Hand-over after the visit to the road-bank contractor

They mow motorway banks and flood dykes, and last year two men slid down with walk-behind mowers. They want a radio-controlled four-wheel slope mower, so that the operator can stand on safe ground. With their sister depots we expect 500 a year.

What they need:
- Work on banks of 30 degrees in any direction, and stay put there with all power off.
- 5 km/h, with 1,400 W of rated drive power in total, as their tender asks.
- A cut at least 500 mm wide, and a cutting height that can be set from 40 to 80 mm. They change it a few times a season, in the workshop.
- The van bay takes 1,200 x 1,000 mm, and the loading ramp 125 kg. The mower must pass under guard rails with 550 mm clear.
- There is no mains on site, but every van carries petrol. They want 30 minutes of full work between stops.
- If its main power source fails, it must still drive 100 m back to the road.
- If the radio link drops, it must stop within 3 m on dry grass, going down 30 degrees at full speed, and the cutter's power must be cut.
- The operator stands uphill or downhill, in line with the machine, so stones must not fly out of the front or rear. Their test house will run the thrown-object test of EN ISO 5395.
- Depot chargers give 24 V through a two-pole GX16 plug. Any battery on board must accept that.

Conditions are wet grass, dust, clippings and rain, from 0 to 40 °C. Repairs are done by their own fitters with ordinary spanners.

Cost: they compare us with a good walk-behind plus a second man. We need a works cost under 2,000 euros, with tooling spread over the first two years.

# The design

**1. What a 30-degree bank asks of each wheel**

I size for the full 125 kg. The slope pulls with 125 x 9.81 x sin 30° = 613 N. Rolling in grass adds about a tenth of the normal load, 106 N. On 340 mm tyres that is 719 x 0.17 / 4 = 31 N m a wheel to climb, and 613 x 0.17 / 4 = 26 N m to hold. At 5 km/h the climb takes 719 x 1.39 = 1,000 W at the ground, or about 1,180 W at the motors through gears of 85 %. The tender's 1,400 W covers it.

On uneven ground a stiff frame stands on two diagonal wheels, so one wheel can carry 613 N.

**2. Wheels beside the cutter**

With wheels ahead of and behind a 500 mm cutter, the length is 340 + 500 + 340 = 1,180 mm. That leaves 20 mm of the van bay for skirts and clearances, so it fails. Beside the deck, the wheels stand on a 720 mm wheelbase and a 792 mm track, and there is room to cut 550 mm.

The wide track also settles tipping. Across a 30-degree slope the centre of mass could be 396 / tan 30° = 686 mm high, and the whole machine is lower than that.

**3. Petrol for cutting, electricity for driving**

A battery alone would have to feed about 3.5 kW for half an hour, 1.75 kWh. In lead-acid at 35 Wh/kg that is some 50 kg, in lithium at 100 Wh/kg some 18, and neither can be refilled on site. Hydrostatic drive would suit the petrol but costs too much, and it stops when the engine stops.

So a bought 196 cc vertical-shaft engine turns the cutter and, by belt, a 1,000 W generator. Two 12 V, 12 Ah batteries in series feed the wheels. The 100 m return takes 72 s at about 77 A, or 1.5 Ah.

**4. Four gearmotors, each with its own brake**

One motor a side with chains would leave two chains running in clippings. Four equal units avoid that: 24 V, 350 W, 3,000 rpm, through spur stages of 57:9 and 66:11, together 38:1. Each gives 36 N m rated and 65 peak against the 31 needed. Brushed motors without encoders serve the cost aim, since the operator steers by eye.

A shorted motor only slows a creeping machine. Each armature therefore has a spring-applied brake of 1.5 N m, which is 57 N m at the wheel against 26. Any two brakes give 114 N m, against 104 for the whole machine.

At 65 N m the 6 mm axle key presses on the hub with 6,500 N over about 55 mm², or 118 MPa, which suits C45. The axle runs in a 6005 and a 6001 bearing 34 mm apart, with the wheel 49 mm outboard. Under 613 N they carry 1.5 and 0.9 kN. Skid-turning on two diagonal wheels is harder, and I return to it in the check.

**5. Cutter straight on the crankshaft**

A separate spindle needs its own bearings, housing and belt. The engine's bearings can carry the cutter, so a keyed hub holds an 8 mm S355 carrier. A fixed bar would pass every stone strike to the crankshaft, so two blades swing on shouldered bolts 130 mm from the axis. At 3,000 rpm each 0.174 kg blade, centred 189 mm out, pulls with 0.174 x 314² x 0.189 = 3,250 N.

**6. A deck that carries everything**

The deck is 4 mm S235, 594 x 970 mm, with 105 mm skirts. A pressed deck might need 60,000 euros of tools, or 60 euros a machine over two years, so it is laser-cut and folded.

A wheel stands 99 mm outside its skirt: 613 x 0.099 = 61 N m, doubled for bumps. Skid-turning with spikes at a grip of 1.0 adds 613 x 0.16 = 98 N m, more than that doubling covers, so the stress in skirts and welds must be worked out before release. Two 3 mm cross members tie the skirts. A 40 mm deep beam just ahead of the engine's bolts and two angles behind it stiffen the plate against 50 Hz shaking. The angles also wall in the belt.

**7. Cutting height by moving the wheels**

A cutter deck hung in a second frame would need a flexible drive. Instead each gearmotor sits on a 10 mm S355 bracket. Two guide screws slide in slots in the skirt, and four more fix one of five heights 15 mm apart. The cut is 30, 45, 60, 75 or 90 mm.

**8. Belt and generator**

Pulleys of 100 and 75 mm pitch diameter turn 3,000 rpm into 4,000. The generator slides 20 mm toward the engine to fit the belt and 25 mm away to tighten it, drawn by one M6 screw. Its fan pulls air through the battery box and blows it down through the deck.

**9. Stones**

Skirts close the sides, apart from an arched discharge opening on the right. Left bare, it would throw stones at passers-by, so a deflector of 3 mm S235 is welded over it. This hood stands 80 mm out, is closed at both ends and opens only downward, level with the skirt's edge. Its mouth, 236 x 77 mm, has over twice the opening's area, and it stays 22 mm clear of the front tyre at every height. Slit rubber flaps close the front and rear and hang 23 mm below the blades.

**10. A stop that needs no power**

Contactor, brake coils, motor relays and ignition relay all fall to the safe state without current. Stop button, lost signal or a blown control fuse release them all; a blown main fuse stops and holds the wheels. The controller has four bridges on one board, with a heat sink and a fan.

Each motor's two 2.5 mm² cores and its brake's two 0.35 mm² cores share a gland. The front ones run in 13 mm conduit clipped along the deck. Each conduit has 60 mm spare inside the control box for height changes.

**Making, at 500 a year**
- Deck, deflector, brackets, boxes, guard: laser-cut, most of them folded, powder-coated. The control box is turret-punched instead, for its louvres.
- Hubs and pulleys: turned C45, broached, zinc-plated.
- Blades: punched 42CrMo4, hardened; 1,000 a year carry a small tool.
- Flaps, foam, thermal pad: steel-rule dies.
- Bought: engine, gearmotors, wheels, generator, belt, regulator, batteries, radio, contactor, switches.

**Assembly**
1. Weld the members under the deck and the deflector to its right skirt, then coat it.
2. Bolt gearmotors to brackets, and brackets to skirts.
3. Fit throttle, engine, tensioner and generator.
4. Fit pulleys, cutter hub and belt; tighten the belt.
5. Fit the carrier with its blades, then slide the belt guard in.
6. Strap in the batteries; lower the battery box over them.
7. Bolt on the control box, built up on the bench; lay the conduits.
8. Close panel and lid; fit flaps and wheels.

For service, the belt guard slides off with the cutter in place, and each blade hangs on one bolt.

**Check against the brief**
- 30-degree climb: met on torque with four wheels driving, 36 N m against 31. On two diagonal wheels it takes 61, within the 65 N m peak for seconds only. On wet grass not met: the climb takes a grip of 719 / 1,062 = 0.68, and the bare tyres slip sooner, so it waits for the spikes named below. Turning on the bank: not shown, as skidding the tyres sideways takes torque beyond the climb's 31 N m; it must be worked out with the spikes' grip. Engine lubrication at that tilt: to be tested, once the maker has named the tilt it allows; under 30 degrees, another engine is needed.
- Holding with power off: not met on wet grass. The brakes suffice, 57 N m against 26, but the tyres slide first, perhaps toward the operator, since holding takes a grip of tan 30° = 0.58. The wheels need steel spikes; their length and fixing have to be worked out, clear of the deflector 22 mm from the front right tyre, and proved by a pull test on wet turf.
- Axle bearings: not met. Skid-turning on two diagonal wheels at a grip of 0.7 puts about 3 kN on the axle's 6001 bearing, above its static rating of about 2.4 kN; with spikes that grip at 1.0 it is about 3.9 kN. The gearmotor needs a stronger inner bearing, such as a 6004 with about 5 kN, and then an endurance test with the spikes on.
- 5 km/h and 1,400 W: met, 78 rpm and 4 x 350 W.
- Cut: met, 550 mm wide against 500, and 30 to 90 mm high against 40 to 80.
- Size: met as drawn, 1,060 x 911 mm over the tyres' moulding hairs against 1,200 x 1,000, and 478 mm high at the highest cut against 550.
- Mass: to be weighed with everything on. As drawn it is about 116 kg with fuel and oil, which leaves 9 kg for clutch and spikes.
- 30 minutes' work: not met at rated drive power. 1.2 litres at about 1.8 l/h gives 40, but the batteries must add 41 A to the generator's 36 and cannot do so for half an hour without a break: that takes 20.5 Ah, and they hold 12. A generator for all 77 A, 2.1 kW, would take some 2.6 kW from the engine at 80 %; the cutter needs about 1.6, and 11 N m at 3,000 rpm is only 3.5. Instead the batteries must become lithium iron phosphate of 30 Ah, about as heavy as these, in a larger box. The regulator must charge them faster than today's 3.6 A, and a day's mowing must show that the descents refill them.
- 100 m return: met with charged batteries, 1.5 of 12 Ah; after long climbs, not met until the lithium batteries are in, as 41 A empties the present ones within 18 minutes.
- Stop within 3 m: to be tested. One second's delay is 1.4 m, and sliding at a grip of 0.7 adds 0.9 m.
- Cutter power cut on lost signal: met, the relay earths the ignition.
- Thrown objects: to be tested. The right side discharges, so nobody may stand there. Passers-by can't know that, hence the steel deflector down to the skirt's edge. It has yet to be tried in wet grass for clogging.
- 24 V, GX16: met for chargers of about 3 A, since the socket's fuse is 4 A. The buyer has yet to tell us what the depots' chargers deliver; more than that needs the lithium batteries and a larger fuse, within the socket's 7 A. The lithium batteries have yet to be tried on a depot charger.
- Weather, dust and 0 to 40 °C: to be tested, the heat with motors and controller at rated load.
- Ordinary spanners: met for blades and height; belt work also takes a screwdriver, for the battery box's lid, as do the flaps and the control panel, and the cutter hub's screw takes an inch spanner.
- Cost: not costed. Folded sheet, brushed motors and the direct cutter serve it.

One point I can't accept: there is no clutch or blade brake, so the blades turn with the engine and coast after a stop. They even turn while someone sets the throttle, right above the discharge opening. The cutter needs an electric clutch with a brake, engaged by radio and released without current; its room on the shaft has to be worked out.

Trade-offs I accept:
- Engine speed is set by hand on the machine.
- A height change means moving 16 screws and loosening 8.
- A dead machine rolls only with 24 V fed to its brakes.

To do next; the model below has no clutch, spikes, lithium batteries or stronger axle bearings yet:
1. Draw and test clutch and spikes, and try the deflector in wet grass. No mower is released before all three have passed.
2. Choose the lithium batteries and redraw their box, and settle the stronger bearing with the gearmotor's maker. Work out the torque for turning on the bank, and the stress in skirts and welds, with the spikes' grip. All of these hold up release too.
3. Weigh, measure and cost the result against 125 kg, the van bay, 550 mm of height and 2,000 euros.

design.py (build123d, millimetres) builds the pieces and their assembly, and ends with product, the parts list, where each made piece names the folder of its shop programs. Its other words: bodies: what moves as one, the first standing still; joins: how the copies of a body hold; joints: a tree, each at 0 in the pose drawn; stops: copies that meet at the end of a range; couples: gears, screws, belts and cables; rolls: how it runs on the floor; cables: drawn only; order: each copy with the way it comes from, and how far; show: about six seconds of the product at work; along: threaded on before the wire is fixed; yearly: how many are made in a year; spec: the ratings, loads, sizes and flows of such a product; drives: what moves each axis. Part 1 of 4:

FILE: design.py
"""Radio-controlled four-wheel slope mower: petrol cutter, electric skid steering. The front is +x, the left side +y."""

import math

from build123d import *


INCH = 25.4
FIT = 0.04  # slip fit, taken off the shaft
TIGHT = 0.04  # press fit
PILOT_PLAY = 0.2

# ---- Running gear
WHEELBASE = 720
TRACK = 792
TYRE_D, TYRE_W = 340, 98  # 4.00-6 tractor tread
LUGS, LUG_H = 12, 10  # on each shoulder
AXLE_Z = TYRE_D / 2
RIM_SEAT_D, RIM_D, RIM_W, RIM_T = 152, 186, 74, 2  # two-part 6 inch rim
RIM_BORE, RIM_BOLT_CIRCLE, HUB_BOLT_CIRCLE = 50, 112, 76
VALVE_ANGLE, VALVE_R = 16, 66
CORNERS = [(1, -1), (1, 1), (-1, -1), (-1, 1)]  # front or rear, left or right
CORNER_NAMES = ["front right", "front left", "rear right", "rear left"]
WHEEL_ANGLES = [-33, 12, 75, 50]

# ---- Deck
DECK_Z, DECK_T = 162, 4
DECK_FRONT, DECK_REAR, DECK_W = 478, -492, 594
SKIRT_H, SKIRT_CORNER_R, END_FLANGE_H = 105, 15, 32
ARCH_W, ARCH_SLOPE, ARCH_R, ARCH_FOOT_R = 224, 36, 105, 70  # discharge opening in the right skirt
DEFLECTOR_W, DEFLECTOR_REACH, DEFLECTOR_DROP = 242, 80, 42  # the hood over it, outside; its top lies this far below the deck's
CROSS_X, CROSS_T, CROSS_END_H, CROSS_MIDDLE_H = 395, 3, 80, 40  # clear of the cut, between the height screws
CROSS_END_L, CROSS_TAPER_L, CROSS_CORNER, WELD_GAP = 38, 100, 6, 0.3
BEAM_X, BEAM_H = 155, 40  # from skirt to skirt, just ahead of the engine's bolts
BEARER_Y, BEARER_H, BEARER_W = 72, 33, 31  # inner face, depth and width of the two angles beside the belt
BEARER_X = (BEAM_X - CROSS_X) / 2
FLAP_SCREWS, FLAP_PITCH, FLAP_SCREW_DROP = 11, 53, 18
FLAP_W, FLAP_H, FLAP_T, FLAP_ABOVE = 584, 109, 4, 17
FLAP_TONGUES, FLAP_SLIT_L, FLAP_SLIT_W = 7, 72, 1
STRIP_L, STRIP_W, STRIP_T = 566, 24, 2
CLIP_X, CLIP_Y, CLIP_REACH, CONDUIT_D = 207, 268, 16, 13

# ---- Cutting height: 30 to 90 in five steps, 75 as drawn. Each drive slides on two guide screws, and four more screws set it.
HEIGHT_STEP, HEIGHT_STEPS, HEIGHT_TOP_ROW = 15, 5, -30  # the skirt's rows, from the deck's top
HEIGHT_COLUMN, GUIDE_COLUMN = 70, 18  # each side of the axle
BRACKET_ROWS = [DECK_Z - AXLE_Z + HEIGHT_TOP_ROW - HEIGHT_STEP * k for k in (1, 3, 5)]  # two of them meet rows of the skirt at every step
BRACKET_W, BRACKET_T, BRACKET_TOP, BRACKET_BOTTOM, BRACKET_R = 176, 10, 34, -126, 14
BRACKET_NOTCH_W, BRACKET_NOTCH_TOP = 104, -96  # between its two legs
WINDOW_W, WINDOW_H, WINDOW_Y, WINDOW_R = 68, 40, -30, 10  # lightens the bracket behind the gear case

# ---- Gearmotor: z runs outward along the axle from the mounting face, y up
MOUNT_Y = DECK_W / 2 + BRACKET_T
MOTOR_RISE, MOTOR_D, CAN_D = 64, 106, 103
SHIELD_L, CAN_L, BRUSH_CAP_L = 11, 58, 14
MOTOR_L = SHIELD_L + CAN_L + BRUSH_CAP_L
GLAND_AT, GLAND_H = -71, 13
BRAKE_D, BRAKE_BORE, BRAKE_SUNK, BRAKE_BOSS_L = 82, 35, 8, 9  # the holding brake lies in a pocket of the end shield, round the bearing's boss
BRAKE_MAGNET_L, BRAKE_DISC_T, BRAKE_END_T, BRAKE_GAP = 9, 2, 2, 0.1  # the magnet with its pressure plate; the gap lies on each side of the disc while the coil is powered
BRAKE_DISC_D, BRAKE_LINING_BORE, BRAKE_HUB_D, BRAKE_HUB_L, BRAKE_FLATS = 76, 60, 24, 4, 14
BRAKE_SCREW_CIRCLE, BRAKE_SCREW_ANGLE, BRAKE_EAR_W, BRAKE_EAR_T = 90, 45, 7, 2  # three screws, between the motor's tie screws
BRAKE_TORQUE, BRAKE_WATTS = 1.5, 8  # N m on the armature; the coil's power at 24 V
CASE_R, CASE_W, CASE_SPLIT, CASE_WALL, CASE_LUG_H = 57, 44, 22, 4, 46
CASE_UPPER_BOLTS, CASE_LOWER_BOLTS = [(-63, 17), (63, 17)], [(-52, -39), (52, -39)]
PINION_TEETH, LAY_WHEEL_TEETH, FAST_MODULE = 9, 57, 1
LAY_PINION_TEETH, BULL_TEETH, SLOW_MODULE = 11, 66, 1.5
FAST_CENTRES = FAST_MODULE * (PINION_TEETH + LAY_WHEEL_TEETH) / 2
SLOW_CENTRES = SLOW_MODULE * (LAY_PINION_TEETH + BULL_TEETH) / 2
LAY_Y = (MOTOR_RISE**2 + SLOW_CENTRES**2 - FAST_CENTRES**2) / (2 * MOTOR_RISE)
LAY_AT = (math.sqrt(SLOW_CENTRES**2 - LAY_Y**2), LAY_Y)
AXLE_D, AXLE_SHOULDER, AXLE_END = 20, 55, 116  # DIN 6885 key 6 x 6, M12 end
AXLE_KEY_W, AXLE_KEY_L, AXLE_KEY_AT = 6, 28, 73
WHEEL_AT = TRACK / 2 - MOUNT_Y
HUB_L, HUB_BODY_D, HUB_FLANGE_D, HUB_FLANGE_T = 42, 36, 92, 10
HUB_SEAT, HUB_RECESS_D = 38, 32  # the axle's washer lies in a recess
HUB_FACE = WHEEL_AT - RIM_T - AXLE_SHOULDER

# ---- Engine: z from its mounting face, the cylinder toward +x
ENGINE_X = 50
ENGINE_BOLTS = [(x, y) for x in (-84, 84) for y in (-57, 57)]  # 203 bolt circle
ENGINE_FOOT_R, ENGINE_BOSS_H, ENGINE_PILOT_D = 124, 22, 110
CRANK_D, CRANK_SHOULDER, CRANK_END = 7 / 8 * INCH, -13, -58  # 7/8 inch shaft tapped 3/8-24 UNF
CRANK_BORE = CRANK_D + FIT  # the engine's shaft comes at its full size, so here the play is in the bore
CRANK_KEY_W, CRANK_KEY_L, CRANK_KEY_AT = 3 / 16 * INCH, 40, -36  # 3/16 inch square key
CRANK_SCREW_D, CRANK_SCREW_PITCH = 3 / 8 * INCH, INCH / 24
SHROUD_PLAN = [(-171, 0), (-169, 66), (-158, 112), (-130, 138), (-90, 146), (-30, 143), (35, 134), (112, 117), (175, 94), (213, 62), (226, 28), (228, 0)]
SHROUD_LOW, SHROUD_WAIST, SHROUD_SHOULDER = 195, 231, 247
SHROUD_DOME = [(245, 124, 206), (257, 121, 186), (269, 114, 152), (281, 104, 112)]  # height, radius, reach over the cylinder
STARTER_R, STARTER_LOW, STARTER_TOP = 101, 240, 293
STARTER_TAIL = [(60, 79, 286), (115, 69, 283), (170, 59, 273), (225, 49, 256)]  # x, half width, top
GRILLE_RADII, GRILLE_PITCH = (44, 82), 11.5
FILLER_AT, FILLER_SEAT = (-120, 99), 236
DIPSTICK_FOOT, DIPSTICK_TOP, DIPSTICK_BAY = (0, -108, 58), (-18, -138, 176), (-19, -167)
MUFFLER_X, MUFFLER_Y, MUFFLER_Z = (116, 264), (-166, -82), (44, 176)
CLEANER_X, CLEANER_Y, CLEANER_Z = (78, 250), (146, 200), (80, 212)
CYLINDER_Z = 108

# ---- Cutter
CUT_D, CUT_Z, CUTTER_ANGLE = 550, 75, -100
BLADE_L, BLADE_W, BLADE_T, BLADE_HEEL = 170, 45, 3, 26
BLADE_SEAT_D, BLADE_SEAT_H, BLADE_HOLE = 29, 5, 13.8
BLADE_EDGE_L, BLADE_EDGE_ANGLE, BLADE_EDGE_LAND = 62, 30, 0.4
BLADE_SWING = 153.6
PIVOT_R = round(math.sqrt((CUT_D / 2) ** 2 - (BLADE_W / 2) ** 2) - (BLADE_L - BLADE_HEEL))
PIVOT_HEAD_AF, PIVOT_HEAD_H, PIVOT_SHOULDER_D, PIVOT_GAP = 21, 6, 13.5, 1.2  # the gap between head and blade is the washer's
PIVOT_SHOULDER_L = BLADE_T + PIVOT_GAP
PIVOT_THREAD, PIVOT_THREAD_L, PIVOT_RUN_OUT = 10, 23.5, 2.5  # the shank is plain and of full size where it leaves the shoulder
PIVOT_ROOT_R, PIVOT_FLAT_R, PIVOT_CHAMFER = 0.4, 0.5, 0.4  # the carrier's chamfer clears the bolt's radii
PIVOT_FLATS, PIVOT_PLAY = 8, 0.3  # two flats keep the bolt from turning in the carrier
WAVE_BORE, WAVE_D, WAVE_T, WAVE_FREE, WAVE_PRESS = 14, 24, 0.5, 2.2, 0.2  # bowed from 2.2 down to the gap, it presses with about 75 N
CARRIER_T, CARRIER_END_R = 8, 22
CARRIER_Z = CUT_Z + BLADE_T + BLADE_SEAT_H
CUTTER_FLANGE_D, CUTTER_FLANGE_T, CUTTER_BOLT_CIRCLE = 80, 10, 62
CUTTER_PILOT_D, CUTTER_PILOT_L, CUTTER_HUB_L = 40, 4, 40
CUTTER_RECESS_D, CUTTER_SEAT = 32, 8  # the crankshaft's washer lies in a recess

# ---- Generator and belt: A section, 13 x 8
BELT_W, BELT_H, BELT_ABOVE_PITCH, BELT_LENGTH = 13, 8, 3.3, 830
GROOVE_ANGLE, GROOVE_DEPTH = 34, 12  # ISO 4183, A section on pitch diameters up to 118; the belt's flanks close to this angle as it bends
ENGINE_PULLEY_D, GENERATOR_PULLEY_D, PULLEY_W = 100, 75, 18  # pitch diameters
BELT_CENTRES = round((BELT_LENGTH - math.pi * (ENGINE_PULLEY_D + GENERATOR_PULLEY_D) / 2) / 2)
BELT_Z = DECK_Z + CRANK_SHOULDER - PULLEY_W / 2
GENERATOR_X = ENGINE_X - BELT_CENTRES
GENERATOR_D, GENERATOR_H, GENERATOR_FLANGE, GENERATOR_NOSE_D = 104, 100, 118, 50
GENERATOR_BOLTS = [(x, y) for x in (-48, 48) for y in (-48, 48)]
GENERATOR_SHAFT_D, GENERATOR_KEY_W, GENERATOR_KEY_L = 17, 5, 12
PULLEY_BOSS_D, PULLEY_BOSS_L, PULLEY_RECESS_D, PULLEY_RECESS_L = 32, 5, 28, 8
BELT_FITTING, BELT_TAKE_UP = 20, 25  # the generator's travel toward the engine and away from it
AIR_HOLE_L, AIR_HOLE_W, AIR_HOLE_R = 104, 76, 26  # the generator blows its cooling air down through the deck
YOKE_T, YOKE_W, YOKE_FRONT, YOKE_NOTCH, YOKE_REAR = 3, 120, -36, -56, -117  # from the generator's axis
YOKE_LUG_W, YOKE_LUG_H, TENSION_DROP, TENSION_SCREW_L = 44, 28, 17, 80
GUARD_X, GUARD_SLOT_W = (-365, 150), 46  # it slides off the cutter hub with the cutter in place; the air leaves behind it
GUARD_BOLT_PITCH, GUARD_BOLT_Y = 230, 90
GUARD_BOLTS = [(BEARER_X + k * GUARD_BOLT_PITCH, side * GUARD_BOLT_Y) for side in (-1, 1) for k in (-1, 0, 1)]

# ---- Battery box: x from its front face, z from the deck
SHEET = 1.5  # also the inside radius of its bends
BEND = 2 * SHEET
LAP = 0.5  # gap under an overlapping cover, for two coats and the folds' tolerance
BOX_FRONT, BOX_H = -127, 215
BOX_WING_L, BOX_L, BOX_WING_W, BOX_REAR_W, BOX_FOOT = 148, 211, 456, 344, 25
BOX_WALL_H = BOX_H - 2.5
BOX_BOLTS = [(x, y) for y in (-241, 241) for x in (-118, -32)]
REAR_FLANGE_L, REAR_TOP_FLANGE, REAR_FOOT = 320, 16, 24  # they steady the rear wall, which carries the regulator, against the engine's shaking
REAR_FOOT_BOLTS = [(15 - BOX_L, y) for y in (-145, 145)]
LID_LIP, LID_SCREW_DROP, LID_SCREW_X = 15, 9, (-122, -25)
WING_HOLE_AT, WING_HOLE_D = (-35, 183), 25
BATTERY_L, BATTERY_W, BATTERY_H, BATTERY_PLAY = 151, 98, 95, 2  # 12 V 12 Ah block, and the room on each of its sides
BATTERY_X, BATTERY_Y, TERMINAL_AT = -201, BOX_WING_W / 2 - SHEET - BATTERY_PLAY - BATTERY_L / 2, (25, 62)
CLAMP_W, CLAMP_SPAN, CLAMP_BOLT_SPAN, CLAMP_L, PAD_T, PAD_SQUEEZE = 30, BATTERY_W + 2 * (BATTERY_PLAY + SHEET), 126, 141, 10, 3  # the pad takes up 2 more or less in the battery's height
CLAMP_TONGUE_W, CLAMP_LIP, LINER_H, LINER_T = 24, 37, 28, 3
REGULATOR_AT, REGULATOR_SIZE, REGULATOR_STUD_SPAN = (-30, 160), (100, 80, 35), 116
FUSE_BOX_AT, FUSE_BOX_SIZE, FUSE_BOX_STUD_SPAN = (100, 163), (90, 50, 26), 106
EAR_T, EAR_W = 3, 16
BOX_VENT_W, BOX_VENT_PITCH, BOX_VENTS = 6, 16, [((0, 45), 50, 20), ((-136, 180), 30, 4)]  # middle, height and count of each row
SIGNAL_HOLE_AT, IGNITION_HOLE_AT, SMALL_HOLE_D = (-125, 150), (-50, 116), 12
CHARGE_SOCKET_AT, CHARGE_HOLE_D = (195, 115), 16.4  # GX16 socket in the front wall, clear of the battery's way out

# ---- Control box: x from its front face, z from the deck
CONTROL_FRONT, CONTROL_L, CONTROL_W, CONTROL_H, PANEL_SLOPE = -356, 132, 348, 217, 24
CONTROL_FLANGE, CONTROL_FLOOR_L, PANEL_LIP, CORNER_RELIEF = 24, 30, 12, 4
CONTROL_TOP_FLANGE = 16  # stiffens the front wall, which carries the controller, against the engine's shaking
CONTROL_WALL_X = -SHEET - LAP
CONTROL_KNEE = CONTROL_H - CONTROL_L * math.tan(math.radians(PANEL_SLOPE))
CONTROL_BOLTS = [(x, side * y) for x, y in ((-19, 120), (-108, 161)) for side in (-1, 1)]  # in the front wall's foot and the sides' feet
PANEL_ROW, PANEL_SCREW_Y, PANEL_SCREW_Z = 74, 161, 54  # the row lies this far down the slope
BUTTON_YS, BUTTON_D, BUTTON_HOLE_D, GAUGE_Y, GAUGE_FACE, GAUGE_CUTOUT = (88, 11), 22, 22.4, -74, (62, 34), (59, 29)
LOUVRE_L, LOUVRE_W, LOUVRE_H, LOUVRE_X, LOUVRE_ZS = 94, 14, 5, -62, (24, 46, 68)  # the hoods' ends are sloped, not round
CONDUIT_HOLE_AT, CONDUIT_HOLE_D = (-60, 133), 18
FEED_HOLE_AT, FEED_D, FEED_PITCH = (-42, 162), 9, 10  # the two battery leads
CONTACTOR_AT, CONTACTOR_SIZE, RECEIVER_AT = (140, 132), (44, 42, 44), (-135, 108)
BOARD_L, BOARD_W, BOARD_T, BOARD_Z, STANDOFF_L = 220, 140, 2, 80, 30
BOARD_HOLES = [(x, y) for x in (-104, 0, 104) for y in (-64, 64)]
BRIDGE_XS, BRIDGE_Y = (81, -81, 27, -27), 4  # in the order of CORNERS; the transistors stand in one row
FUSE_PEG_AT, FUSE_PEG_D = (1.4, -21.55), 2.4  # each motor's fuse holder, x from the middle of its bridge, y from the middle of the board
SINK_L, SINK_W, SINK_H, SINK_BASE, SINK_FINS, SINK_FIN_T, SINK_PAD_T, SINK_PAD_SQUEEZE = 210, 40, 12.5, 4, 8, 1.5, 1, 0.2  # behind the transistors
SINK_SCREW_XS = [x - 2.5 for x in BRIDGE_XS]  # between the two halves of each bridge
FAN_AT, FAN_S, FAN_T, FAN_SCREW_SPAN, FAN_HOLE_D, FAN_GUARD_T = (0, BOARD_Z + BRIDGE_Y), 60, 15, 50, 57, 3  # it blows into the sink's fins
MOTOR_PLUGS = [(x, -63.5) for x in BRIDGE_XS]
MOTOR_PLUG_PITCH, MOTOR_PLUG_HOLE, MOTOR_PLUG_H = 7.2, 4.5, 24  # Amass XT60
BATTERY_PLUG, BATTERY_PLUG_PITCH, BATTERY_PLUG_HOLE, BATTERY_PLUG_H = (-42, 57), 13, 8, 40  # QS8
SIGNAL_PLUGS = {"contactor": (-101, 50, 2), "ignition": (91, 65, 2), "panel": (17, 65, 4), "receiver": (73, 65, 5), "fan": (33, 65, 2)}  # JST XH: x, y, poles
SIGNAL_PITCH = 2.5
BRAKE_PLUGS, BRAKE_POLES = [(x + 22.5, -38.5) for x in BRIDGE_XS], 3  # JST XH, upright beside each relay; the middle pole is empty, so that it fits no other socket

# ---- Throttle
THROTTLE_AT = (-59, -256, 288)
THROTTLE_PLATE_W, THROTTLE_PLATE_H, THROTTLE_PLATE_T, THROTTLE_FOOT = 124, 141, 4, 40
THROTTLE_BOLTS, THROTTLE_SCREW_SPAN = [(-40, 27), (40, 27)], 52
THROTTLE_W, THROTTLE_ARM_L, THROTTLE_ARM_W, THROTTLE_ANGLE, THROTTLE_SWING = 36, 79, 10, 20, 35

# ---- Fasteners
PITCH = {3: 0.5, 4: 0.7, 5: 0.8, 6: 1, 8: 1.25, 10: 1.5, 12: 1.75}
CLEAR = {3: 3.4, 4: 4.5, 5: 5.5, 6: 6.6, 8: 9, 10: 11}
HEXAGON = {4: (7, 2.8), 5: (8, 3.5), 6: (10, 4), 8: (13, 5.3), CRANK_SCREW_D: (14.3, 6), 10: (16, 6.4), 12: (18, 7.5)}  # across flats, bolt head's height
FLANGED = {5: (11.8, 5.4, 5), 6: (14.2, 6.6, 6), 8: (18, 8.1, 8), 10: (21.8, 9.2, 13.5)}  # flange, bolt head's height, nut's height
PAN_HEAD = {3: (5.6, 2.4), 4: (8, 3.1), 5: (9.5, 3.7), 6: (12, 4.6)}
LOCK_NUT = {4: (3.2, 5), 5: (4.7, 6.2), 6: (5.2, 7), 8: (6.8, 9.2), 12: (10.8, 14.4)}  # hexagon's height, whole height
CLINCH = {4: (5.4, 7.9, 2), 5: (6.4, 8.7, 2), 6: (8.7, 11, 4)}  # shank, body, height
CUP_HEAD_D, CUP_HEAD_H, CUP_SQUARE, CUP_SQUARE_L = 18, 4.8, 8.4, 3  # ISO 8678 M8

UP = (Align.CENTER, Align.CENTER, Align.MIN)
CUT, COMMON = Mode.SUBTRACT, Mode.INTERSECT
SIDES = (-1, 1)


# ======== Modelling helpers

def tan(degrees):
    return math.tan(math.radians(degrees))


def polar(r, degrees):
    return r * math.cos(math.radians(degrees)), r * math.sin(math.radians(degrees))


def bolt_circle(d, count=4, start=0):
    return [polar(d / 2, start + 360 * k / count) for k in range(count)]


def across(x):
    """Upright plane at x, drawn in y and z; its normal is +x."""
    return Plane.YZ.offset(x)


def along(y):
    """Upright plane at y, drawn in x and z; its normal is -y."""
    return Plane.XZ.offset(-y)


def level(z):
    return Plane.XY.offset(z)


def outline(points, plane=Plane.XY):
    """Sketch of a polygon; a third number rounds that corner."""
    face = Face(Wire.make_polygon([p[:2] for p in points]))
    for x, y, r in (p for p in points if len(p) == 3):
        face = face.fillet_2d(r, [face.vertices().sort_by_distance((x, y, 0))[0]])
    return plane * face


def prism(points, plane, amount, mode=Mode.ADD):
    extrude(outline(points, plane), amount, dir=plane.z_dir, mode=mode)


def turned(points, mode=Mode.ADD, at=(0, 0)):
    """Revolves a profile of radius and height about an upright axis."""
    revolve(outline(points, Plane.XZ).moved(Pos(*at)), Axis((*at, 0), (0, 0, 1)), mode=mode)


def rod(d, start, end, mode=Mode.ADD):
    way = Vector(end) - Vector(start)
    with Locations(Plane(start, z_dir=way)):
        Cylinder(d / 2, way.length, align=UP, mode=mode)


def rounds(d, points, low, high, plane=Plane.XY, mode=Mode.ADD):
    """A pattern of cylinders square to a plane."""
    with Locations(*[plane.location * Pos(x, y, low) for x, y in points]):
        Cylinder(d / 2, high - low, align=UP, mode=mode)


def holes(d, points, low, high, plane=Plane.XY):
    rounds(d, points, low, high, plane, CUT)


def block(xs, ys, zs, radius=0, mode=Mode.ADD):
    solid = Solid.make_box(xs[1] - xs[0], ys[1] - ys[0], zs[1] - zs[0], Plane((xs[0], ys[0], zs[0])))
    add(solid.fillet(radius, solid.edges()) if radius else solid, mode=mode)


def sheet_face(points, plane, t, flanges=None):
    """A flat face of sheet, t thick above its plane. flanges: {edge: outside height}, folded square at a radius of t, up or (negative) down."""
    prism(points, plane, t)
    corners = [Vector(*p[:2]) for p in points]
    sense = math.copysign(1, sum(a.cross(b).Z for a, b in zip(corners, corners[1:] + corners[:1])))
    for k, height in (flanges or {}).items():
        a, b = (plane.from_local_coords(corners[n % len(corners)] + Vector(0, 0, t * (height < 0))) for n in (k, k + 1))
        out, rise = (b - a).normalized().cross(plane.z_dir) * sense, plane.z_dir * math.copysign(1, height)
        at = lambda u, v: a + out * u + rise * v
        top, s = abs(height), math.sqrt(0.5)
        inner = [Edge.make_three_point_arc(at(t, 2 * t), at(t * s, 2 * t - t * s), at(0, t)), Edge.make_line(at(0, t), at(0, 0))]
        outer = [Edge.make_three_point_arc(at(0, 0), at(2 * t * s, 2 * t - 2 * t * s), at(2 * t, 2 * t))]
        leg = [at(2 * t, 2 * t), *([at(2 * t, top), at(t, top)] if top > 2 * t else []), at(t, 2 * t)]
        extrude(Face(Wire(outer + [Edge.make_line(p, q) for p, q in zip(leg, leg[1:])] + inner)), (b - a).length, dir=b - a)


def folded(points, t):
    """Section of a strip that follows a line of points, t thick to its left, bent at a radius of t."""
    line = [Vector(*p) for p in points]
    ways = [(b - a).normalized() for a, b in zip(line, line[1:])]
    lefts = [Vector(-w.Y, w.X) for w in ways]
    near, far = [points[0]], [tuple(line[0] + lefts[0] * t)[:2]]
    for p, m, n in zip(line[1:-1], lefts, lefts[1:]):
        turns_left = m.cross(n).Z > 0
        near.append((p.X, p.Y, 2 * t if turns_left else t))
        far.append((*tuple(p + (m + n) * (t / (1 + m.dot(n))))[:2], t if turns_left else 2 * t))
    return [*near, points[-1], tuple(line[-1] + lefts[-1] * t)[:2], *far[::-1]]


def wrapped(circles, grow=0, plane=Plane.XY):
    """Sketch of a band drawn taut round circles (x, y, radius), listed anticlockwise."""
    pairs = list(zip(circles, circles[1:] + circles[:1]))
    normals = [math.degrees(math.atan2(b[1] - a[1], b[0] - a[0]) - math.acos((a[2] - b[2]) / math.dist(a[:2], b[:2]))) for a, b in pairs]
    on = lambda c, angle: Vector(*c[:2]) + Vector(*polar(c[2] + grow, angle))
    edges = []
    for (a, b), m, n in zip(pairs, normals, normals[1:] + normals[:1]):
        edges += [Edge.make_line(on(a, m), on(b, m)), Edge.make_three_point_arc(on(b, m), on(b, m + (n - m) % 360 / 2), on(b, n))]
    return plane * Face(Wire(edges))


def keyway(bore, width, low, high):
    """Broached keyway toward +x."""
    block((0, keyway_top(bore, width)), (-width / 2, width / 2), (low, high), mode=CUT)


def keyway_top(bore, width):
    return round(bore / 2 + width / 2 - 0.2, 1)


def keyseat(shaft, width, length, at):
    """Closed seat in a shaft for a round-ended key, toward +x."""
    ends = [(0, at + end * (length - width) / 2, width / 2) for end in SIDES]
    extrude(wrapped(ends, 0, across(key_floor(shaft, width))), width, dir=(1, 0, 0), mode=CUT)


def key_floor(shaft, width):
    return shaft / 2 - width / 2 - 0.5


# ======== Deck, brackets and flaps

FLAP_SCREW_YS = [FLAP_PITCH * (k - (FLAP_SCREWS - 1) / 2) for k in range(FLAP_SCREWS)]
HEIGHT_ROWS = [HEIGHT_TOP_ROW - HEIGHT_STEP * k for k in range(HEIGHT_STEPS)]
GUIDE_SCREWS = [(end * GUIDE_COLUMN, BRACKET_ROWS[1]) for end in SIDES]
BRACKET_HOLES = [(end * HEIGHT_COLUMN, z) for z in BRACKET_ROWS for end in SIDES]
BRACKET_SCREWS = GUIDE_SCREWS + BRACKET_HOLES[:4]
CLAMP_BOLTS = [(BATTERY_X + end * CLAMP_BOLT_SPAN / 2, side * BATTERY_Y) for side in SIDES for end in SIDES]
CLIP_SCREWS = [(end * CLIP_X, side * (CLIP_Y + CLIP_REACH)) for end, side in CORNERS]
NUTS_UNDER_DECK = [*CLAMP_BOLTS, *[(THROTTLE_AT[0] + x, THROTTLE_AT[1] + y) for x, y in THROTTLE_BOLTS]]


def make_deck():
    """Origin on the top face, midway between the axles."""
    bend, relief = 2 * DECK_T, 2
    front, rear, half = DECK_FRONT - bend, DECK_REAR + bend, DECK_W / 2 - bend
    top = [(front, relief - half), (front, half - relief), (front - relief, half), (rear + relief, half), (rear, half - relief), (rear, relief - half), (rear + relief, -half), (front - relief, -half)]
    arch = [(ENGINE_X - ARCH_W / 2, -SKIRT_H, ARCH_FOOT_R), (ENGINE_X, ARCH_W / 2 * tan(ARCH_SLOPE) - SKIRT_H, ARCH_R), (ENGINE_X + ARCH_W / 2, -SKIRT_H, ARCH_FOOT_R)]
    with BuildPart() as deck:
        sheet_face(top, level(-DECK_T), DECK_T, {0: -END_FLANGE_H, 4: -END_FLANGE_H, 2: -bend, 6: -bend})
        for y, opening in ((DECK_W / 2, []), (DECK_T - DECK_W / 2, arch)):
            prism([(front - relief, -bend), (rear + relief, -bend), (rear + relief, -SKIRT_H, SKIRT_CORNER_R), *opening, (front - relief, -SKIRT_H, SKIRT_CORNER_R)], along(y), DECK_T)
        with BuildSketch(Plane.XZ):
            with Locations((0, (HEIGHT_ROWS[0] + HEIGHT_ROWS[-1]) / 2)), GridLocations(WHEELBASE, 0, 2, 1):
                with GridLocations(2 * HEIGHT_COLUMN, HEIGHT_STEP, 2, HEIGHT_STEPS):
                    Circle(CLEAR[8] / 2)
                with GridLocations(2 * GUIDE_COLUMN, 0, 2, 1):
                    SlotCenterToCenter(HEIGHT_ROWS[0] - HEIGHT_ROWS[-1], CLEAR[8], rotation=90)
        extrude(amount=DECK_W, both=True, mode=CUT)
        with BuildSketch():
            with Locations((ENGINE_X, 0)):
                Circle(ENGINE_PILOT_D / 2)
                with Locations(*ENGINE_BOLTS):
                    Circle(CLEAR[8] / 2)
            with Locations((GENERATOR_X + (BELT_FITTING - BELT_TAKE_UP) / 2, 0)):  # the generator slides to tension its belt
                RectangleRounded(AIR_HOLE_L, AIR_HOLE_W, AIR_HOLE_R)
                with Locations(*GENERATOR_BOLTS):
                    SlotCenterToCenter(BELT_FITTING + BELT_TAKE_UP + CUP_SQUARE, CLEAR[8])
            with Locations(*[(BOX_FRONT + x, y) for x, y in BOX_BOLTS]):
                Circle(CLEAR[8] / 2)
            with Locations(*[(CONTROL_FRONT + x, y) for x, y in CONTROL_BOLTS], *[(BOX_FRONT + x, y) for x, y in REAR_FOOT_BOLTS]):
                Circle(CLEAR[6] / 2)
            with Locations(*NUTS_UNDER_DECK):
                Circle(CLINCH[6][0] / 2)
            with Locations(*CLIP_SCREWS):
                Circle(CLEAR[5] / 2)
        extrude(amount=-DECK_T, mode=CUT)
        holes(CLEAR[6], [(y, -FLAP_SCREW_DROP) for y in FLAP_SCREW_YS], DECK_REAR, DECK_FRONT, Plane.YZ)
    return deck.part


def make_cross_member():
    # Ties the skirts together against the overhung wheels; origin on the deck's underside
    end = DECK_W / 2 - DECK_T - WELD_GAP
    knee = end - CROSS_END_L
    half = [(end - CROSS_CORNER, 0), (end, -CROSS_CORNER), (end, -CROSS_END_H), (knee, -CROSS_END_H, 20), (knee - CROSS_TAPER_L, -CROSS_MIDDLE_H, 60)]
    with BuildPart() as member:
        prism(half + [(-y, *rest) for y, *rest in half[::-1]], across(-CROSS_T / 2), CROSS_T)
        holes(CLEAR[6], [(0, -TENSION_DROP)], -CROSS_T, CROSS_T, Plane.YZ)  # the rear one takes the belt's tension screw
    return member.part


def make_engine_beam():
    end = DECK_W / 2 - DECK_T - WELD_GAP
    half = [(end - CROSS_CORNER, 0), (end, -CROSS_CORNER), (end, -BEAM_H)]
    with BuildPart() as beam:
        prism(half + [(-y, z) for y, z in half[::-1]], across(-CROSS_T / 2), CROSS_T)
    return beam.part


def make_engine_bearer():
    # An angle from the rear cross member to the beam, and one wall of the belt's tunnel; origin on the deck's underside, in the middle of the tunnel
    end, bend = (BEAM_X + CROSS_X - CROSS_T) / 2, 2 * CROSS_T
    with BuildPart() as bearer:
        sheet_face([(-end, bend - BEARER_H), (end, bend - BEARER_H), (end, 0), (-end, 0)], along(BEARER_Y + CROSS_T), CROSS_T, {0: -BEARER_W})
        holes(CLINCH[6][0], [(x - BEARER_X, y) for x, y in GUARD_BOLTS if y > 0], -BEARER_H, CROSS_T - BEARER_H)
    return bearer.part


def make_deflector():
    # A hood over the discharge opening, open only downward; its two corners are welded shut. Origin on the deck's top face, in the skirt's outer face
    half, reach = DEFLECTOR_W / 2 - 2 * CROSS_T, DEFLECTOR_REACH - 2 * CROSS_T
    top = [(-half, 0), (-half, 0.5 - reach), (0.5 - half, -reach), (half - 0.5, -reach), (half, 0.5 - reach), (half, 0)]
    with BuildPart() as deflector:
        sheet_face(top, level(-DEFLECTOR_DROP - CROSS_T), CROSS_T, dict.fromkeys((0, 2, 4), DEFLECTOR_DROP - SKIRT_H))
    return deflector.part


def make_height_bracket():
    """Origin on the axle, in the gearmotor's mounting face."""
    with BuildPart() as bracket:
        with BuildSketch() as plate:
            with Locations((0, (BRACKET_TOP + BRACKET_BOTTOM) / 2)):
                RectangleRounded(BRACKET_W, BRACKET_TOP - BRACKET_BOTTOM, BRACKET_R)
            with Locations((0, MOTOR_RISE)):
                Circle(MOTOR_D / 2 + 1, mode=CUT)  # cradles the motor's end shield
            fillet(plate.vertices().filter_by(lambda v: v.Y > BRACKET_TOP - 1 and abs(v.X) < MOTOR_D / 2), 4)
            with Locations((0, BRACKET_BOTTOM)):
                RectangleRounded(BRACKET_NOTCH_W, 2 * (BRACKET_NOTCH_TOP - BRACKET_BOTTOM), BRACKET_R, mode=CUT)
            with Locations((0, WINDOW_Y)):
                RectangleRounded(WINDOW_W, WINDOW_H, WINDOW_R, mode=CUT)
            with Locations(*CASE_UPPER_BOLTS):
                Circle(CLEAR[8] / 2, mode=CUT)
            with Locations(*CASE_LOWER_BOLTS, *GUIDE_SCREWS, *BRACKET_HOLES):
                Circle(8 / 2, mode=CUT)
        extrude(amount=-BRACKET_T)
    return bracket.part


def make_flap():
    """Origin at the middle screw."""
    with BuildPart() as flap:
        with BuildSketch():
            with Locations((0, FLAP_ABOVE - FLAP_H / 2)):
                RectangleRounded(FLAP_W, FLAP_H, 2)
            with Locations((0, FLAP_ABOVE - FLAP_H)), GridLocations(FLAP_W / FLAP_TONGUES, 0, FLAP_TONGUES - 1, 1):
                SlotOverall(2 * FLAP_SLIT_L, FLAP_SLIT_W, rotation=90, mode=CUT)
            with GridLocations(FLAP_PITCH, 0, FLAP_SCREWS, 1):
                Circle(CLEAR[6] / 2, mode=CUT)
        extrude(amount=FLAP_T)
    return flap.part


def make_flap_strip():
    with BuildPart() as strip:
        with BuildSketch():
            RectangleRounded(STRIP_L, STRIP_W, 2)
            with GridLocations(FLAP_PITCH, 0, FLAP_SCREWS, 1):
                Circle(CLEAR[6] / 2, mode=CUT)
        extrude(amount=STRIP_T)
    return strip.part


def make_throttle_bracket():
    """Origin on the deck, under the lever's pivot, in the outer face."""
    t, half = THROTTLE_PLATE_T, THROTTLE_PLATE_W / 2
    with BuildPart() as bracket:
        sheet_face([(-half, 2 * t), (half, 2 * t), (half, THROTTLE_PLATE_H, 8), (-half, THROTTLE_PLATE_H, 8)], along(t), t, {0: -THROTTLE_FOOT})
        holes(CLEAR[6], THROTTLE_BOLTS, 0, t)
        holes(CLEAR[5], [(end * THROTTLE_SCREW_SPAN / 2, THROTTLE_AT[2] - DECK_Z) for end in SIDES], -t, 0, Plane.XZ)
    return bracket.part


def make_belt_guard():
    # The floor of the belt's tunnel; origin on its top face
    (rear, front), half = GUARD_X, BEARER_Y + BEARER_W
    with BuildPart() as guard:
        with BuildSketch():
            with Locations(((rear + front) / 2, 0)):
                RectangleRounded(front - rear, 2 * half, 5)
            with Locations((front, 0)):
                SlotCenterToCenter(2 * (front - ENGINE_X), GUARD_SLOT_W, mode=CUT)
            with Locations(*GUARD_BOLTS):
                Circle(CLEAR[6] / 2, mode=CUT)
        extrude(amount=-SHEET)
    return guard.part


def make_belt_tensioner():
    # A yoke on the generator's two rear bolts. A screw is fast in its lug; a nut behind the cross member draws it back, and one in front locks it; origin on the deck's underside and the generator's axis
    x, y = GENERATOR_BOLTS[0]
    arm = YOKE_W / 2 + y
    half = [(YOKE_FRONT, -y - arm, 4), (YOKE_FRONT, YOKE_W / 2, 6), (x - arm, YOKE_W / 2, 10), (YOKE_REAR + 5 * YOKE_T, YOKE_LUG_W / 2), (YOKE_REAR + 2 * YOKE_T, YOKE_LUG_W / 2)]
    with BuildPart() as yoke:
        sheet_face([(YOKE_NOTCH, 0, 20), *half, *[(u, -v, *r) for u, v, *r in half[::-1]]], level(-YOKE_T), YOKE_T, {len(half): -YOKE_LUG_H})
        with Locations(*GENERATOR_BOLTS[:2]):
            Box(CUP_SQUARE + 0.4, CUP_SQUARE + 0.4, 2 * YOKE_T, mode=CUT)
        holes(CLEAR[6], [(0, -TENSION_DROP)], YOKE_REAR, YOKE_REAR + YOKE_T, Plane.YZ)
    return yoke.part


# ======== Battery box

def make_box_front():
    """Front wall and the two wing sides, with their feet."""
    half, relief = BOX_WING_W / 2 - BEND, BEND + CORNER_RELIEF
    front = [(half, relief), (half, BOX_WALL_H), (-half, BOX_WALL_H), (-half, relief), (relief - half, 0), (half - relief, 0)]
    wing = [(-BOX_WING_L, BEND), (-relief, BEND), (-BEND, relief), (-BEND, BOX_WALL_H), (-BOX_WING_L, BOX_WALL_H)]
    with BuildPart() as wall:
        sheet_face(front, across(-SHEET), SHEET, {0: -BEND, 2: -BEND})
        sheet_face(wing, along(BOX_WING_W / 2), SHEET, {0: -BOX_FOOT - SHEET})
        sheet_face(wing, along(SHEET - BOX_WING_W / 2), SHEET, {0: BOX_FOOT + SHEET})
        holes(CLEAR[8], BOX_BOLTS, 0, SHEET)
        holes(WING_HOLE_D, [WING_HOLE_AT], -BOX_WING_W, BOX_WING_W, Plane.XZ)
        holes(CLINCH[4][0], [(x, BOX_H - LID_SCREW_DROP) for x in LID_SCREW_X], -BOX_WING_W, BOX_WING_W, Plane.XZ)
        holes(CHARGE_HOLE_D, [CHARGE_SOCKET_AT], -SHEET, 0, Plane.YZ)
        holes(SMALL_HOLE_D, [IGNITION_HOLE_AT], -SHEET, 0, Plane.YZ)
    return wall.part


WALL_STUDS = [(y + end * span / 2, z) for (y, z), span in ((REGULATOR_AT, REGULATOR_STUD_SPAN), (FUSE_BOX_AT, FUSE_BOX_STUD_SPAN)) for end in SIDES]


def make_box_rear():
    """The stepped rear wall, welded between the wing sides, with a foot and a top flange turned inward. The generator's fan draws fresh air in through its slots, past the regulator and the batteries."""
    half = [(-BOX_WING_L, BOX_WING_W / 2 - SHEET), (-BOX_WING_L, BOX_REAR_W / 2), (-BOX_L, BOX_REAR_W / 2)]
    relief = BEND + CORNER_RELIEF
    foot = [(-BOX_L, relief), (-BOX_L, 0), (REAR_FOOT - BOX_L, 0)]
    top_flange = [(REAR_TOP_FLANGE - BOX_L, BOX_WALL_H), (-BOX_L, BOX_WALL_H), (-BOX_L, BOX_WALL_H - relief)]
    with BuildPart() as wall:
        prism(folded(half + [(x, -y) for x, y in half[::-1]], SHEET), Plane.XY, BOX_WALL_H)
        with BuildSketch(across(-BOX_L)):
            for middle, height, count in BOX_VENTS:
                with Locations(middle), GridLocations(BOX_VENT_PITCH, 0, count, 1):
                    SlotOverall(height, BOX_VENT_W, rotation=90)
            with Locations((0, 0), (0, BOX_WALL_H)):
                Rectangle(REAR_FLANGE_L, 2 * BEND)
                with GridLocations(REAR_FLANGE_L + CORNER_RELIEF, 0, 2, 1):
                    SlotOverall(2 * relief, CORNER_RELIEF, rotation=90)
        extrude(amount=SHEET, mode=CUT)
        for section in (foot, top_flange):
            prism(folded(section, SHEET), along(REAR_FLANGE_L / 2), REAR_FLANGE_L)
        holes(CLINCH[6][0], REAR_FOOT_BOLTS, 0, SHEET)
        holes(5, WALL_STUDS, 0, SHEET, across(-BOX_L))
        holes(SMALL_HOLE_D, [SIGNAL_HOLE_AT], 0, SHEET, across(-BOX_L))
    return wall.part


def make_box_lid():
    """Origin on top, over the box's front face."""
    inset, slit = SHEET - LAP, SHEET
    front, step, rear = -inset, inset - BOX_WING_L, inset - BOX_L
    wing, narrow = BOX_WING_W / 2 - inset, BOX_REAR_W / 2 - inset
    past = narrow + LID_LIP + 1  # the step's lip starts beyond the unfolded side lip
    left = [(front, wing - 0.5), (front - 0.5, wing), (step + 0.5, wing), (step, wing - 0.5), (step, past + slit), (step + 1, past + slit), (step + 1, past), (step - BEND, past),
            (step - BEND, narrow - 1), (step - BEND - slit, narrow - 1), (step - BEND - slit, narrow), (rear + 0.5, narrow), (rear, narrow - 0.5)]
    last = 2 * len(left) - 1
    lips = [1, 3, 10, len(left) - 1, last - 11, last - 4, last - 2, last]
    with BuildPart() as lid:
        sheet_face(left + [(x, -y) for x, y in left[::-1]], level(-SHEET), SHEET, {k: -LID_LIP for k in lips})
        holes(CLEAR[4], [(x, -LID_SCREW_DROP) for x in LID_SCREW_X], -BOX_WING_W, BOX_WING_W, Plane.XZ)
    return lid.part


def make_battery_clamp():
    # A strap over one battery; its tongue keeps the battery against the box's side
    top, w, reach = BATTERY_H + PAD_T - PAD_SQUEEZE, CLAMP_TONGUE_W / 2, SHEET - BATTERY_L / 2 - BATTERY_PLAY
    half = [(-CLAMP_L / 2, 0), (SHEET - CLAMP_SPAN / 2, 0), (SHEET - CLAMP_SPAN / 2, top)]
    with BuildPart() as clamp:
        prism(folded(half + [(-x, z) for x, z in half[::-1]], SHEET), along(CLAMP_W / 2), CLAMP_W)
        sheet_face([(-w, -CLAMP_W / 2), (-w, reach), (w, reach), (w, -CLAMP_W / 2)], level(top), SHEET, {1: -CLAMP_LIP})
        holes(CLEAR[6], [(end * CLAMP_BOLT_SPAN / 2, 0) for end in SIDES], 0, SHEET)
    return clamp.part


def make_battery_pad():
    # Foam under the strap
    with BuildPart() as pad:
        with BuildSketch():
            RectangleRounded(BATTERY_W - 8, CLAMP_W, 2)
        extrude(amount=PAD_T)
    return pad.part


def make_battery_liner():
    # Foam that takes up the play on one side of a battery
    with BuildPart() as liner:
        with BuildSketch():
            RectangleRounded(CLAMP_TONGUE_W, LINER_H, 2)
        extrude(amount=LINER_T)
    return liner.part


# ======== Control box

PANEL = Plane((0, 0, CONTROL_H), x_dir=(0, -1, 0), z_dir=(-tan(PANEL_SLOPE), 0, 1))  # outer face of the slope: x to the right, y uphill
INNER_WALL_X = CONTROL_WALL_X - SHEET
BOARD = Plane((INNER_WALL_X - STANDOFF_L, 0, BOARD_Z), x_dir=(0, -1, 0), z_dir=(-1, 0, 0))
STANDOFFS = [(-x, BOARD_Z + y) for x, y in BOARD_HOLES]
FAN_HOLES = [(u * FAN_SCREW_SPAN / 2, v * FAN_SCREW_SPAN / 2) for u in SIDES for v in SIDES]
FAN_SCREWS = [(FAN_AT[0] + u, FAN_AT[1] + v) for u, v in FAN_HOLES]
PANEL_SCREWS = [*[PANEL.location * Pos(y, -PANEL_ROW) for y in (-PANEL_SCREW_Y, PANEL_SCREW_Y)],
                *[Plane((-CONTROL_L, y, PANEL_SCREW_Z), z_dir=(-1, 0, 0)).location for y in (-PANEL_SCREW_Y, PANEL_SCREW_Y)]]


def louvre(drop):
    """A hood that rises along +z and opens toward -y."""
    l, w, h = LOUVRE_L, LOUVRE_W, LOUVRE_H
    return Plane((l / 2, -w / 2, -drop), x_dir=(-1, 0, 0), z_dir=(0, 1, 0)) * Solid.make_wedge(l, h, w, h, 0, l - h, 0)


def make_control_box():
    """Front wall and two louvred sides, each with a foot, and with flanges under the panel."""
    half, low = CONTROL_W / 2 - BEND, BEND + CORNER_RELIEF
    near, far = CONTROL_WALL_X - BEND, SHEET + BEND - CONTROL_L
    slope = lambda x: (x, CONTROL_H + x * tan(PANEL_SLOPE) - (SHEET + BEND) * math.hypot(1, tan(PANEL_SLOPE)))
    top, start = slope(near)[1] + 1, near - CONTROL_FLANGE - 6  # foot and sloping flange start clear of the brake's punch
    peak = Vector(CONTROL_WALL_X, CONTROL_H + CONTROL_WALL_X * tan(PANEL_SLOPE) - (SHEET + LAP) * math.hypot(1, tan(PANEL_SLOPE)))
    reach, root = half - CONTROL_FLANGE, top - BEND  # the top flange's punch passes between the sides' flanges
    front = [(CORNER_RELIEF - half, BEND), (half - CORNER_RELIEF, BEND), (half, low), (half, top), (reach + CORNER_RELIEF, top), (reach + CORNER_RELIEF, root),
             (-reach - CORNER_RELIEF, root), (-reach - CORNER_RELIEF, top), (-half, top), (-half, low)]
    side = [(near, low), (near - low, 0.5), (start + 2, 0.5), (start + 2, BEND), (start, BEND), (far + 3, BEND), (far, BEND + 3.5),
            (far, slope(far)[1] - 3.5), slope(far + 3), slope(start), slope(start + 2), (start + 2, slope(start + 2)[1] + 2.5), (near, top)]
    with BuildPart() as box:
        sheet_face(front, across(INNER_WALL_X), SHEET, {0: -CONTROL_FLOOR_L, 2: -BEND, 8: -BEND})
        prism(folded([(peak.X, root), (peak.X, peak.Y), tuple(peak - Vector(*polar(CONTROL_TOP_FLANGE, PANEL_SLOPE)))[:2]], SHEET), along(reach), 2 * reach)
        sheet_face(side, along(CONTROL_W / 2), SHEET, dict.fromkeys((4, 6, 8), CONTROL_FLANGE))
        sheet_face(side, along(SHEET - CONTROL_W / 2), SHEET, dict.fromkeys((4, 6, 8), -CONTROL_FLANGE))
        hoods = [Plane((LOUVRE_X, s * CONTROL_W / 2, z), x_dir=(-s, 0, 0), z_dir=(0, s, 0)) for s in SIDES for z in LOUVRE_ZS]
        add([hood * louvre(0) for hood in hoods])
        add([hood * louvre(SHEET) for hood in hoods], mode=CUT)
        holes(CONDUIT_HOLE_D, [CONDUIT_HOLE_AT], -CONTROL_W, CONTROL_W, Plane.XZ)
        holes(WING_HOLE_D, [FEED_HOLE_AT], -CONTROL_W, 0, Plane.XZ)
        holes(CLINCH[6][0], CONTROL_BOLTS, 0, SHEET)
        for d, points in ((CLEAR[4], STANDOFFS + FAN_SCREWS), (5, [CONTACTOR_AT]), (SMALL_HOLE_D, [SIGNAL_HOLE_AT]), (FAN_HOLE_D, [FAN_AT])):
            holes(d, points, 0, SHEET, across(INNER_WALL_X))
        with Locations(*PANEL_SCREWS):
            Cylinder(CLINCH[5][0] / 2, 5 * SHEET, mode=CUT)
    return box.part


def make_control_panel():
    with BuildPart() as panel:
        prism(folded([(0, CONTROL_H - PANEL_LIP), (0, CONTROL_H), (-CONTROL_L, CONTROL_KNEE), (-CONTROL_L, 0.5)], SHEET), along(CONTROL_W / 2), CONTROL_W)
        with BuildSketch(PANEL):
            with Locations(*[(-y, -PANEL_ROW) for y in BUTTON_YS]):
                Circle(BUTTON_HOLE_D / 2)
            with Locations((-GAUGE_Y, -PANEL_ROW)):
                Rectangle(*GAUGE_CUTOUT)
        extrude(amount=-SHEET, mode=CUT)
        with Locations(*PANEL_SCREWS):
            Cylinder(CLEAR[5] / 2, 3 * SHEET, mode=CUT)
    return panel.part


def make_controller_board():
    # Four full bridges with their fuses and braking relays, the holding brakes' output, the microcontroller and the stop relay
    with BuildPart() as board:
        with BuildSketch():
            RectangleRounded(BOARD_L, BOARD_W, 3)
            with Locations(*BOARD_HOLES):
                Circle(4.3 / 2, mode=CUT)
            with Locations(*[(x, BRIDGE_Y) for x in SINK_SCREW_XS]):
                Circle(3.2 / 2, mode=CUT)
            with Locations(*[(x + FUSE_PEG_AT[0], FUSE_PEG_AT[1]) for x in BRIDGE_XS]):
                Circle(FUSE_PEG_D / 2, mode=CUT)
            with Locations(*MOTOR_PLUGS), GridLocations(MOTOR_PLUG_PITCH, 0, 2, 1):
                Circle(MOTOR_PLUG_HOLE / 2, mode=CUT)
            with Locations(BATTERY_PLUG), GridLocations(BATTERY_PLUG_PITCH, 0, 2, 1):
                Circle(BATTERY_PLUG_HOLE / 2, mode=CUT)
        extrude(amount=BOARD_T)
    return board.part


def sink_section():
    """Base and fins, across the heat sink."""
    pitch = (SINK_W - SINK_FIN_T) / (SINK_FINS - 1)
    lefts = [k * pitch - SINK_W / 2 for k in range(SINK_FINS)]
    comb = [p for y in lefts for p in ((y, SINK_BASE), (y, SINK_H), (y + SINK_FIN_T, SINK_H), (y + SINK_FIN_T, SINK_BASE))]
    return [(-SINK_W / 2, 0), *comb[1:-1], (SINK_W / 2, 0)]

def make_heat_sink():
    # A length of finned extrusion; origin in the face that lies on the pad
    with BuildPart() as sink:
        prism(sink_section(), across(-SINK_L / 2), SINK_L)
        holes(3, [(x, 0) for x in SINK_SCREW_XS], 0, SINK_BASE)
    return sink.part


def make_thermal_pad():
    # Filled silicone: it passes the transistors' heat to the sink and insulates them from it
    with BuildPart() as pad:
        with BuildSketch():
            RectangleRounded(SINK_L, SINK_W, 2)
            with Locations(*[(x, 0) for x in SINK_SCREW_XS]):
                Circle(CLEAR[3] / 2, mode=CUT)
        extrude(amount=SINK_PAD_T)
    return pad.part


# ======== Hubs, pulleys and cutter

def make_wheel_hub():
    """Origin at the axle's shoulder."""
    bore, body, flange, pilot = AXLE_D / 2, HUB_BODY_D / 2, HUB_FLANGE_D / 2, (RIM_BORE - PILOT_PLAY) / 2
    back, recess = HUB_FACE - HUB_FLANGE_T, HUB_RECESS_D / 2
    with BuildPart() as hub:
        turned([(bore, 0.5), (bore + 0.5, 0), (body - 1, 0), (body, 1), (body, back, 3), (flange - 0.5, back), (flange, back + 0.5), (flange, HUB_FACE - 0.5), (flange - 0.5, HUB_FACE),
                (pilot, HUB_FACE), (pilot, HUB_L - 1), (pilot - 1, HUB_L), (recess + 0.5, HUB_L), (recess, HUB_L - 0.5), (recess, HUB_SEAT), (bore, HUB_SEAT)])
        keyway(AXLE_D, AXLE_KEY_W, 0, HUB_SEAT)
        holes(8, bolt_circle(HUB_BOLT_CIRCLE), back, HUB_FACE)
    return hub.part


def pulley_rim(pitch_d):
    """Rim profile with its V groove, from the lower face to the upper."""
    r, half = pitch_d / 2 + BELT_ABOVE_PITCH, PULLEY_W / 2
    root = BELT_W / 2 - GROOVE_DEPTH * tan(GROOVE_ANGLE / 2)
    lower = [(r - 0.5, -half), (r, 0.5 - half), (r, -BELT_W / 2), (r - GROOVE_DEPTH, -root)]
    return lower + [(x, -z) for x, z in lower[::-1]]


def make_engine_pulley():
    # Origin in the belt's plane
    bore, half = CRANK_BORE / 2, PULLEY_W / 2
    with BuildPart() as pulley:
        turned([(bore, 0.5 - half), (bore + 0.5, -half), *pulley_rim(ENGINE_PULLEY_D), (bore + 0.5, half), (bore, half - 0.5)])
        keyway(CRANK_BORE, CRANK_KEY_W, -half, half)
    return pulley.part


def make_generator_pulley():
    # Origin in the belt's plane; its screw lies in a recess
    bore, half, boss, recess = GENERATOR_SHAFT_D / 2, PULLEY_W / 2, PULLEY_BOSS_D / 2, PULLEY_RECESS_D / 2
    top, seat = half + PULLEY_BOSS_L, PULLEY_RECESS_L - half
    with BuildPart() as pulley:
        turned([(bore, seat), (recess, seat), (recess, 0.5 - half), (recess + 0.5, -half), *pulley_rim(GENERATOR_PULLEY_D), (boss, half), (boss, top - 0.5), (boss - 0.5, top), (bore + 0.5, top), (bore, top - 0.5)])
        keyway(GENERATOR_SHAFT_D, GENERATOR_KEY_W, seat, top)
    return pulley.part


def make_cutter_hub():
    # Origin in the flange's lower face
    bore, body, pilot, flange, recess = CRANK_BORE / 2, CUTTER_PILOT_D / 2, (CUTTER_PILOT_D - FIT) / 2, CUTTER_FLANGE_D / 2, CUTTER_RECESS_D / 2
    with BuildPart() as hub:
        turned([(bore, CUTTER_SEAT), (recess, CUTTER_SEAT), (recess, 0.5 - CUTTER_PILOT_L), (recess + 0.5, -CUTTER_PILOT_L), (pilot - 0.5, -CUTTER_PILOT_L), (pilot, 0.5 - CUTTER_PILOT_L), (pilot, 0), (flange - 0.5, 0), (flange, 0.5),
                (flange, CUTTER_FLANGE_T - 0.5), (flange - 0.5, CUTTER_FLANGE_T), (body, CUTTER_FLANGE_T, 2), (body, CUTTER_HUB_L - 0.5), (body - 0.5, CUTTER_HUB_L), (bore + 0.5, CUTTER_HUB_L), (bore, CUTTER_HUB_L - 0.5)])
        keyway(CRANK_BORE, CRANK_KEY_W, CUTTER_SEAT, CUTTER_HUB_L)
        holes(8, bolt_circle(CUTTER_BOLT_CIRCLE), 0, CUTTER_FLANGE_T)
    return hub.part


def make_blade_carrier():
    # A flat S-shaped bar
    tip = PIVOT_R + CARRIER_END_R
    edge = [(tip, -CARRIER_END_R, CARRIER_END_R - 2), (tip, CARRIER_END_R, CARRIER_END_R - 2), (90, 32, 150), (5, 55, 70), (-72, 14, 90)]
    with BuildPart() as carrier:
        prism(edge + [(-x, -y, r) for x, y, r in edge], Plane.XY, CARRIER_T)
        holes(CUTTER_PILOT_D, [(0, 0)], 0, CARRIER_T)
        holes(CLEAR[8], bolt_circle(CUTTER_BOLT_CIRCLE), 0, CARRIER_T)
        with BuildSketch():
            with GridLocations(2 * PIVOT_R, 0, 2, 1):
                Circle((PIVOT_THREAD + PIVOT_PLAY) / 2)
            with GridLocations(2 * PIVOT_R, 0, 2, 1):
                Rectangle(PIVOT_FLATS + PIVOT_PLAY, BLADE_W, mode=COMMON)
        extrude(amount=CARRIER_T, mode=CUT)
        chamfer([edge for wire in carrier.faces().sort_by(Axis.Z)[0].inner_wires() for edge in wire.edges() if abs(edge.center().X) > PIVOT_R / 2], PIVOT_CHAMFER)
    return carrier.part


def make_blade():
    """Origin on the underside, at the pivot. The raised seat shields most of the bolt's head."""
    tip, edge, r = BLADE_L - BLADE_HEEL, -BLADE_W / 2, BLADE_SEAT_D / 2
    bevel = (BLADE_T - BLADE_EDGE_LAND) / tan(BLADE_EDGE_ANGLE)
    with BuildPart() as blade:
        with BuildSketch():
            with Locations((BLADE_L / 2 - BLADE_HEEL, 0)):
                Rectangle(BLADE_L, BLADE_W)
        extrude(amount=BLADE_T)
        with Locations((0, 0, BLADE_T)):
            Cone(r + BLADE_SEAT_H, r, BLADE_SEAT_H, align=UP)
        Cone(r + BLADE_SEAT_H, r, BLADE_SEAT_H, align=UP, mode=CUT)
        holes(BLADE_HOLE, [(0, 0)], 0, BLADE_T + BLADE_SEAT_H)
        prism([(edge, BLADE_EDGE_LAND), (edge + bevel, BLADE_T), (edge, BLADE_T)], across(tip - BLADE_EDGE_L), BLADE_EDGE_L, CUT)
    return blade.part


def make_pivot_bolt():
    """Origin at the shoulder that seats on the carrier; the thread points up."""
    under, corner = -PIVOT_SHOULDER_L - PIVOT_HEAD_H, PIVOT_HEAD_AF / math.sqrt(3)
    shoulder, thread, flat = PIVOT_SHOULDER_D / 2, PIVOT_THREAD / 2, PIVOT_FLATS / 2
    with BuildPart() as bolt:
        with BuildSketch(level(under)):
            RegularPolygon(corner, 6)
        extrude(amount=PIVOT_HEAD_H)
        turned([(0, under), (shoulder + 1, under), (shoulder + 1, -PIVOT_SHOULDER_L), (shoulder, -PIVOT_SHOULDER_L, PIVOT_ROOT_R), (shoulder, 0), (thread, 0, PIVOT_ROOT_R),
                (thread, PIVOT_THREAD_L - 1), (thread - 1, PIVOT_THREAD_L), (0, PIVOT_THREAD_L)])
        for side in SIDES:
            prism([(side * flat, 0, PIVOT_FLAT_R), (side * corner, 0), (side * corner, PIVOT_THREAD_L), (side * flat, PIVOT_THREAD_L)], along(corner), 2 * corner, CUT)
    return bolt.part


# ======== Gearmotor, bought

CASE_PLAN = [(0, 0, CASE_R), (*LAY_AT, 34), (0, MOTOR_RISE, 17)]
MOTOR_AT = (0, MOTOR_RISE)
BEARING_6001, BEARING_608, BEARING_6005, BEARING_6004 = (12, 28, 8), (8, 22, 7), (25, 47, 12), (20, 42, 12)  # bore, outside, width
SMALL_BEARINGS = [(0, 0, 2), (*MOTOR_AT, -9), (*MOTOR_AT, 3 - MOTOR_L)]  # axle's inner end, armature's two ends
LAY_BEARINGS = [(*LAY_AT, 2), (*LAY_AT, 35)]
MAIN_BEARING_AT, SEAL_AT, AXLE_SEAL = 34, 46, (25, 40, 7)
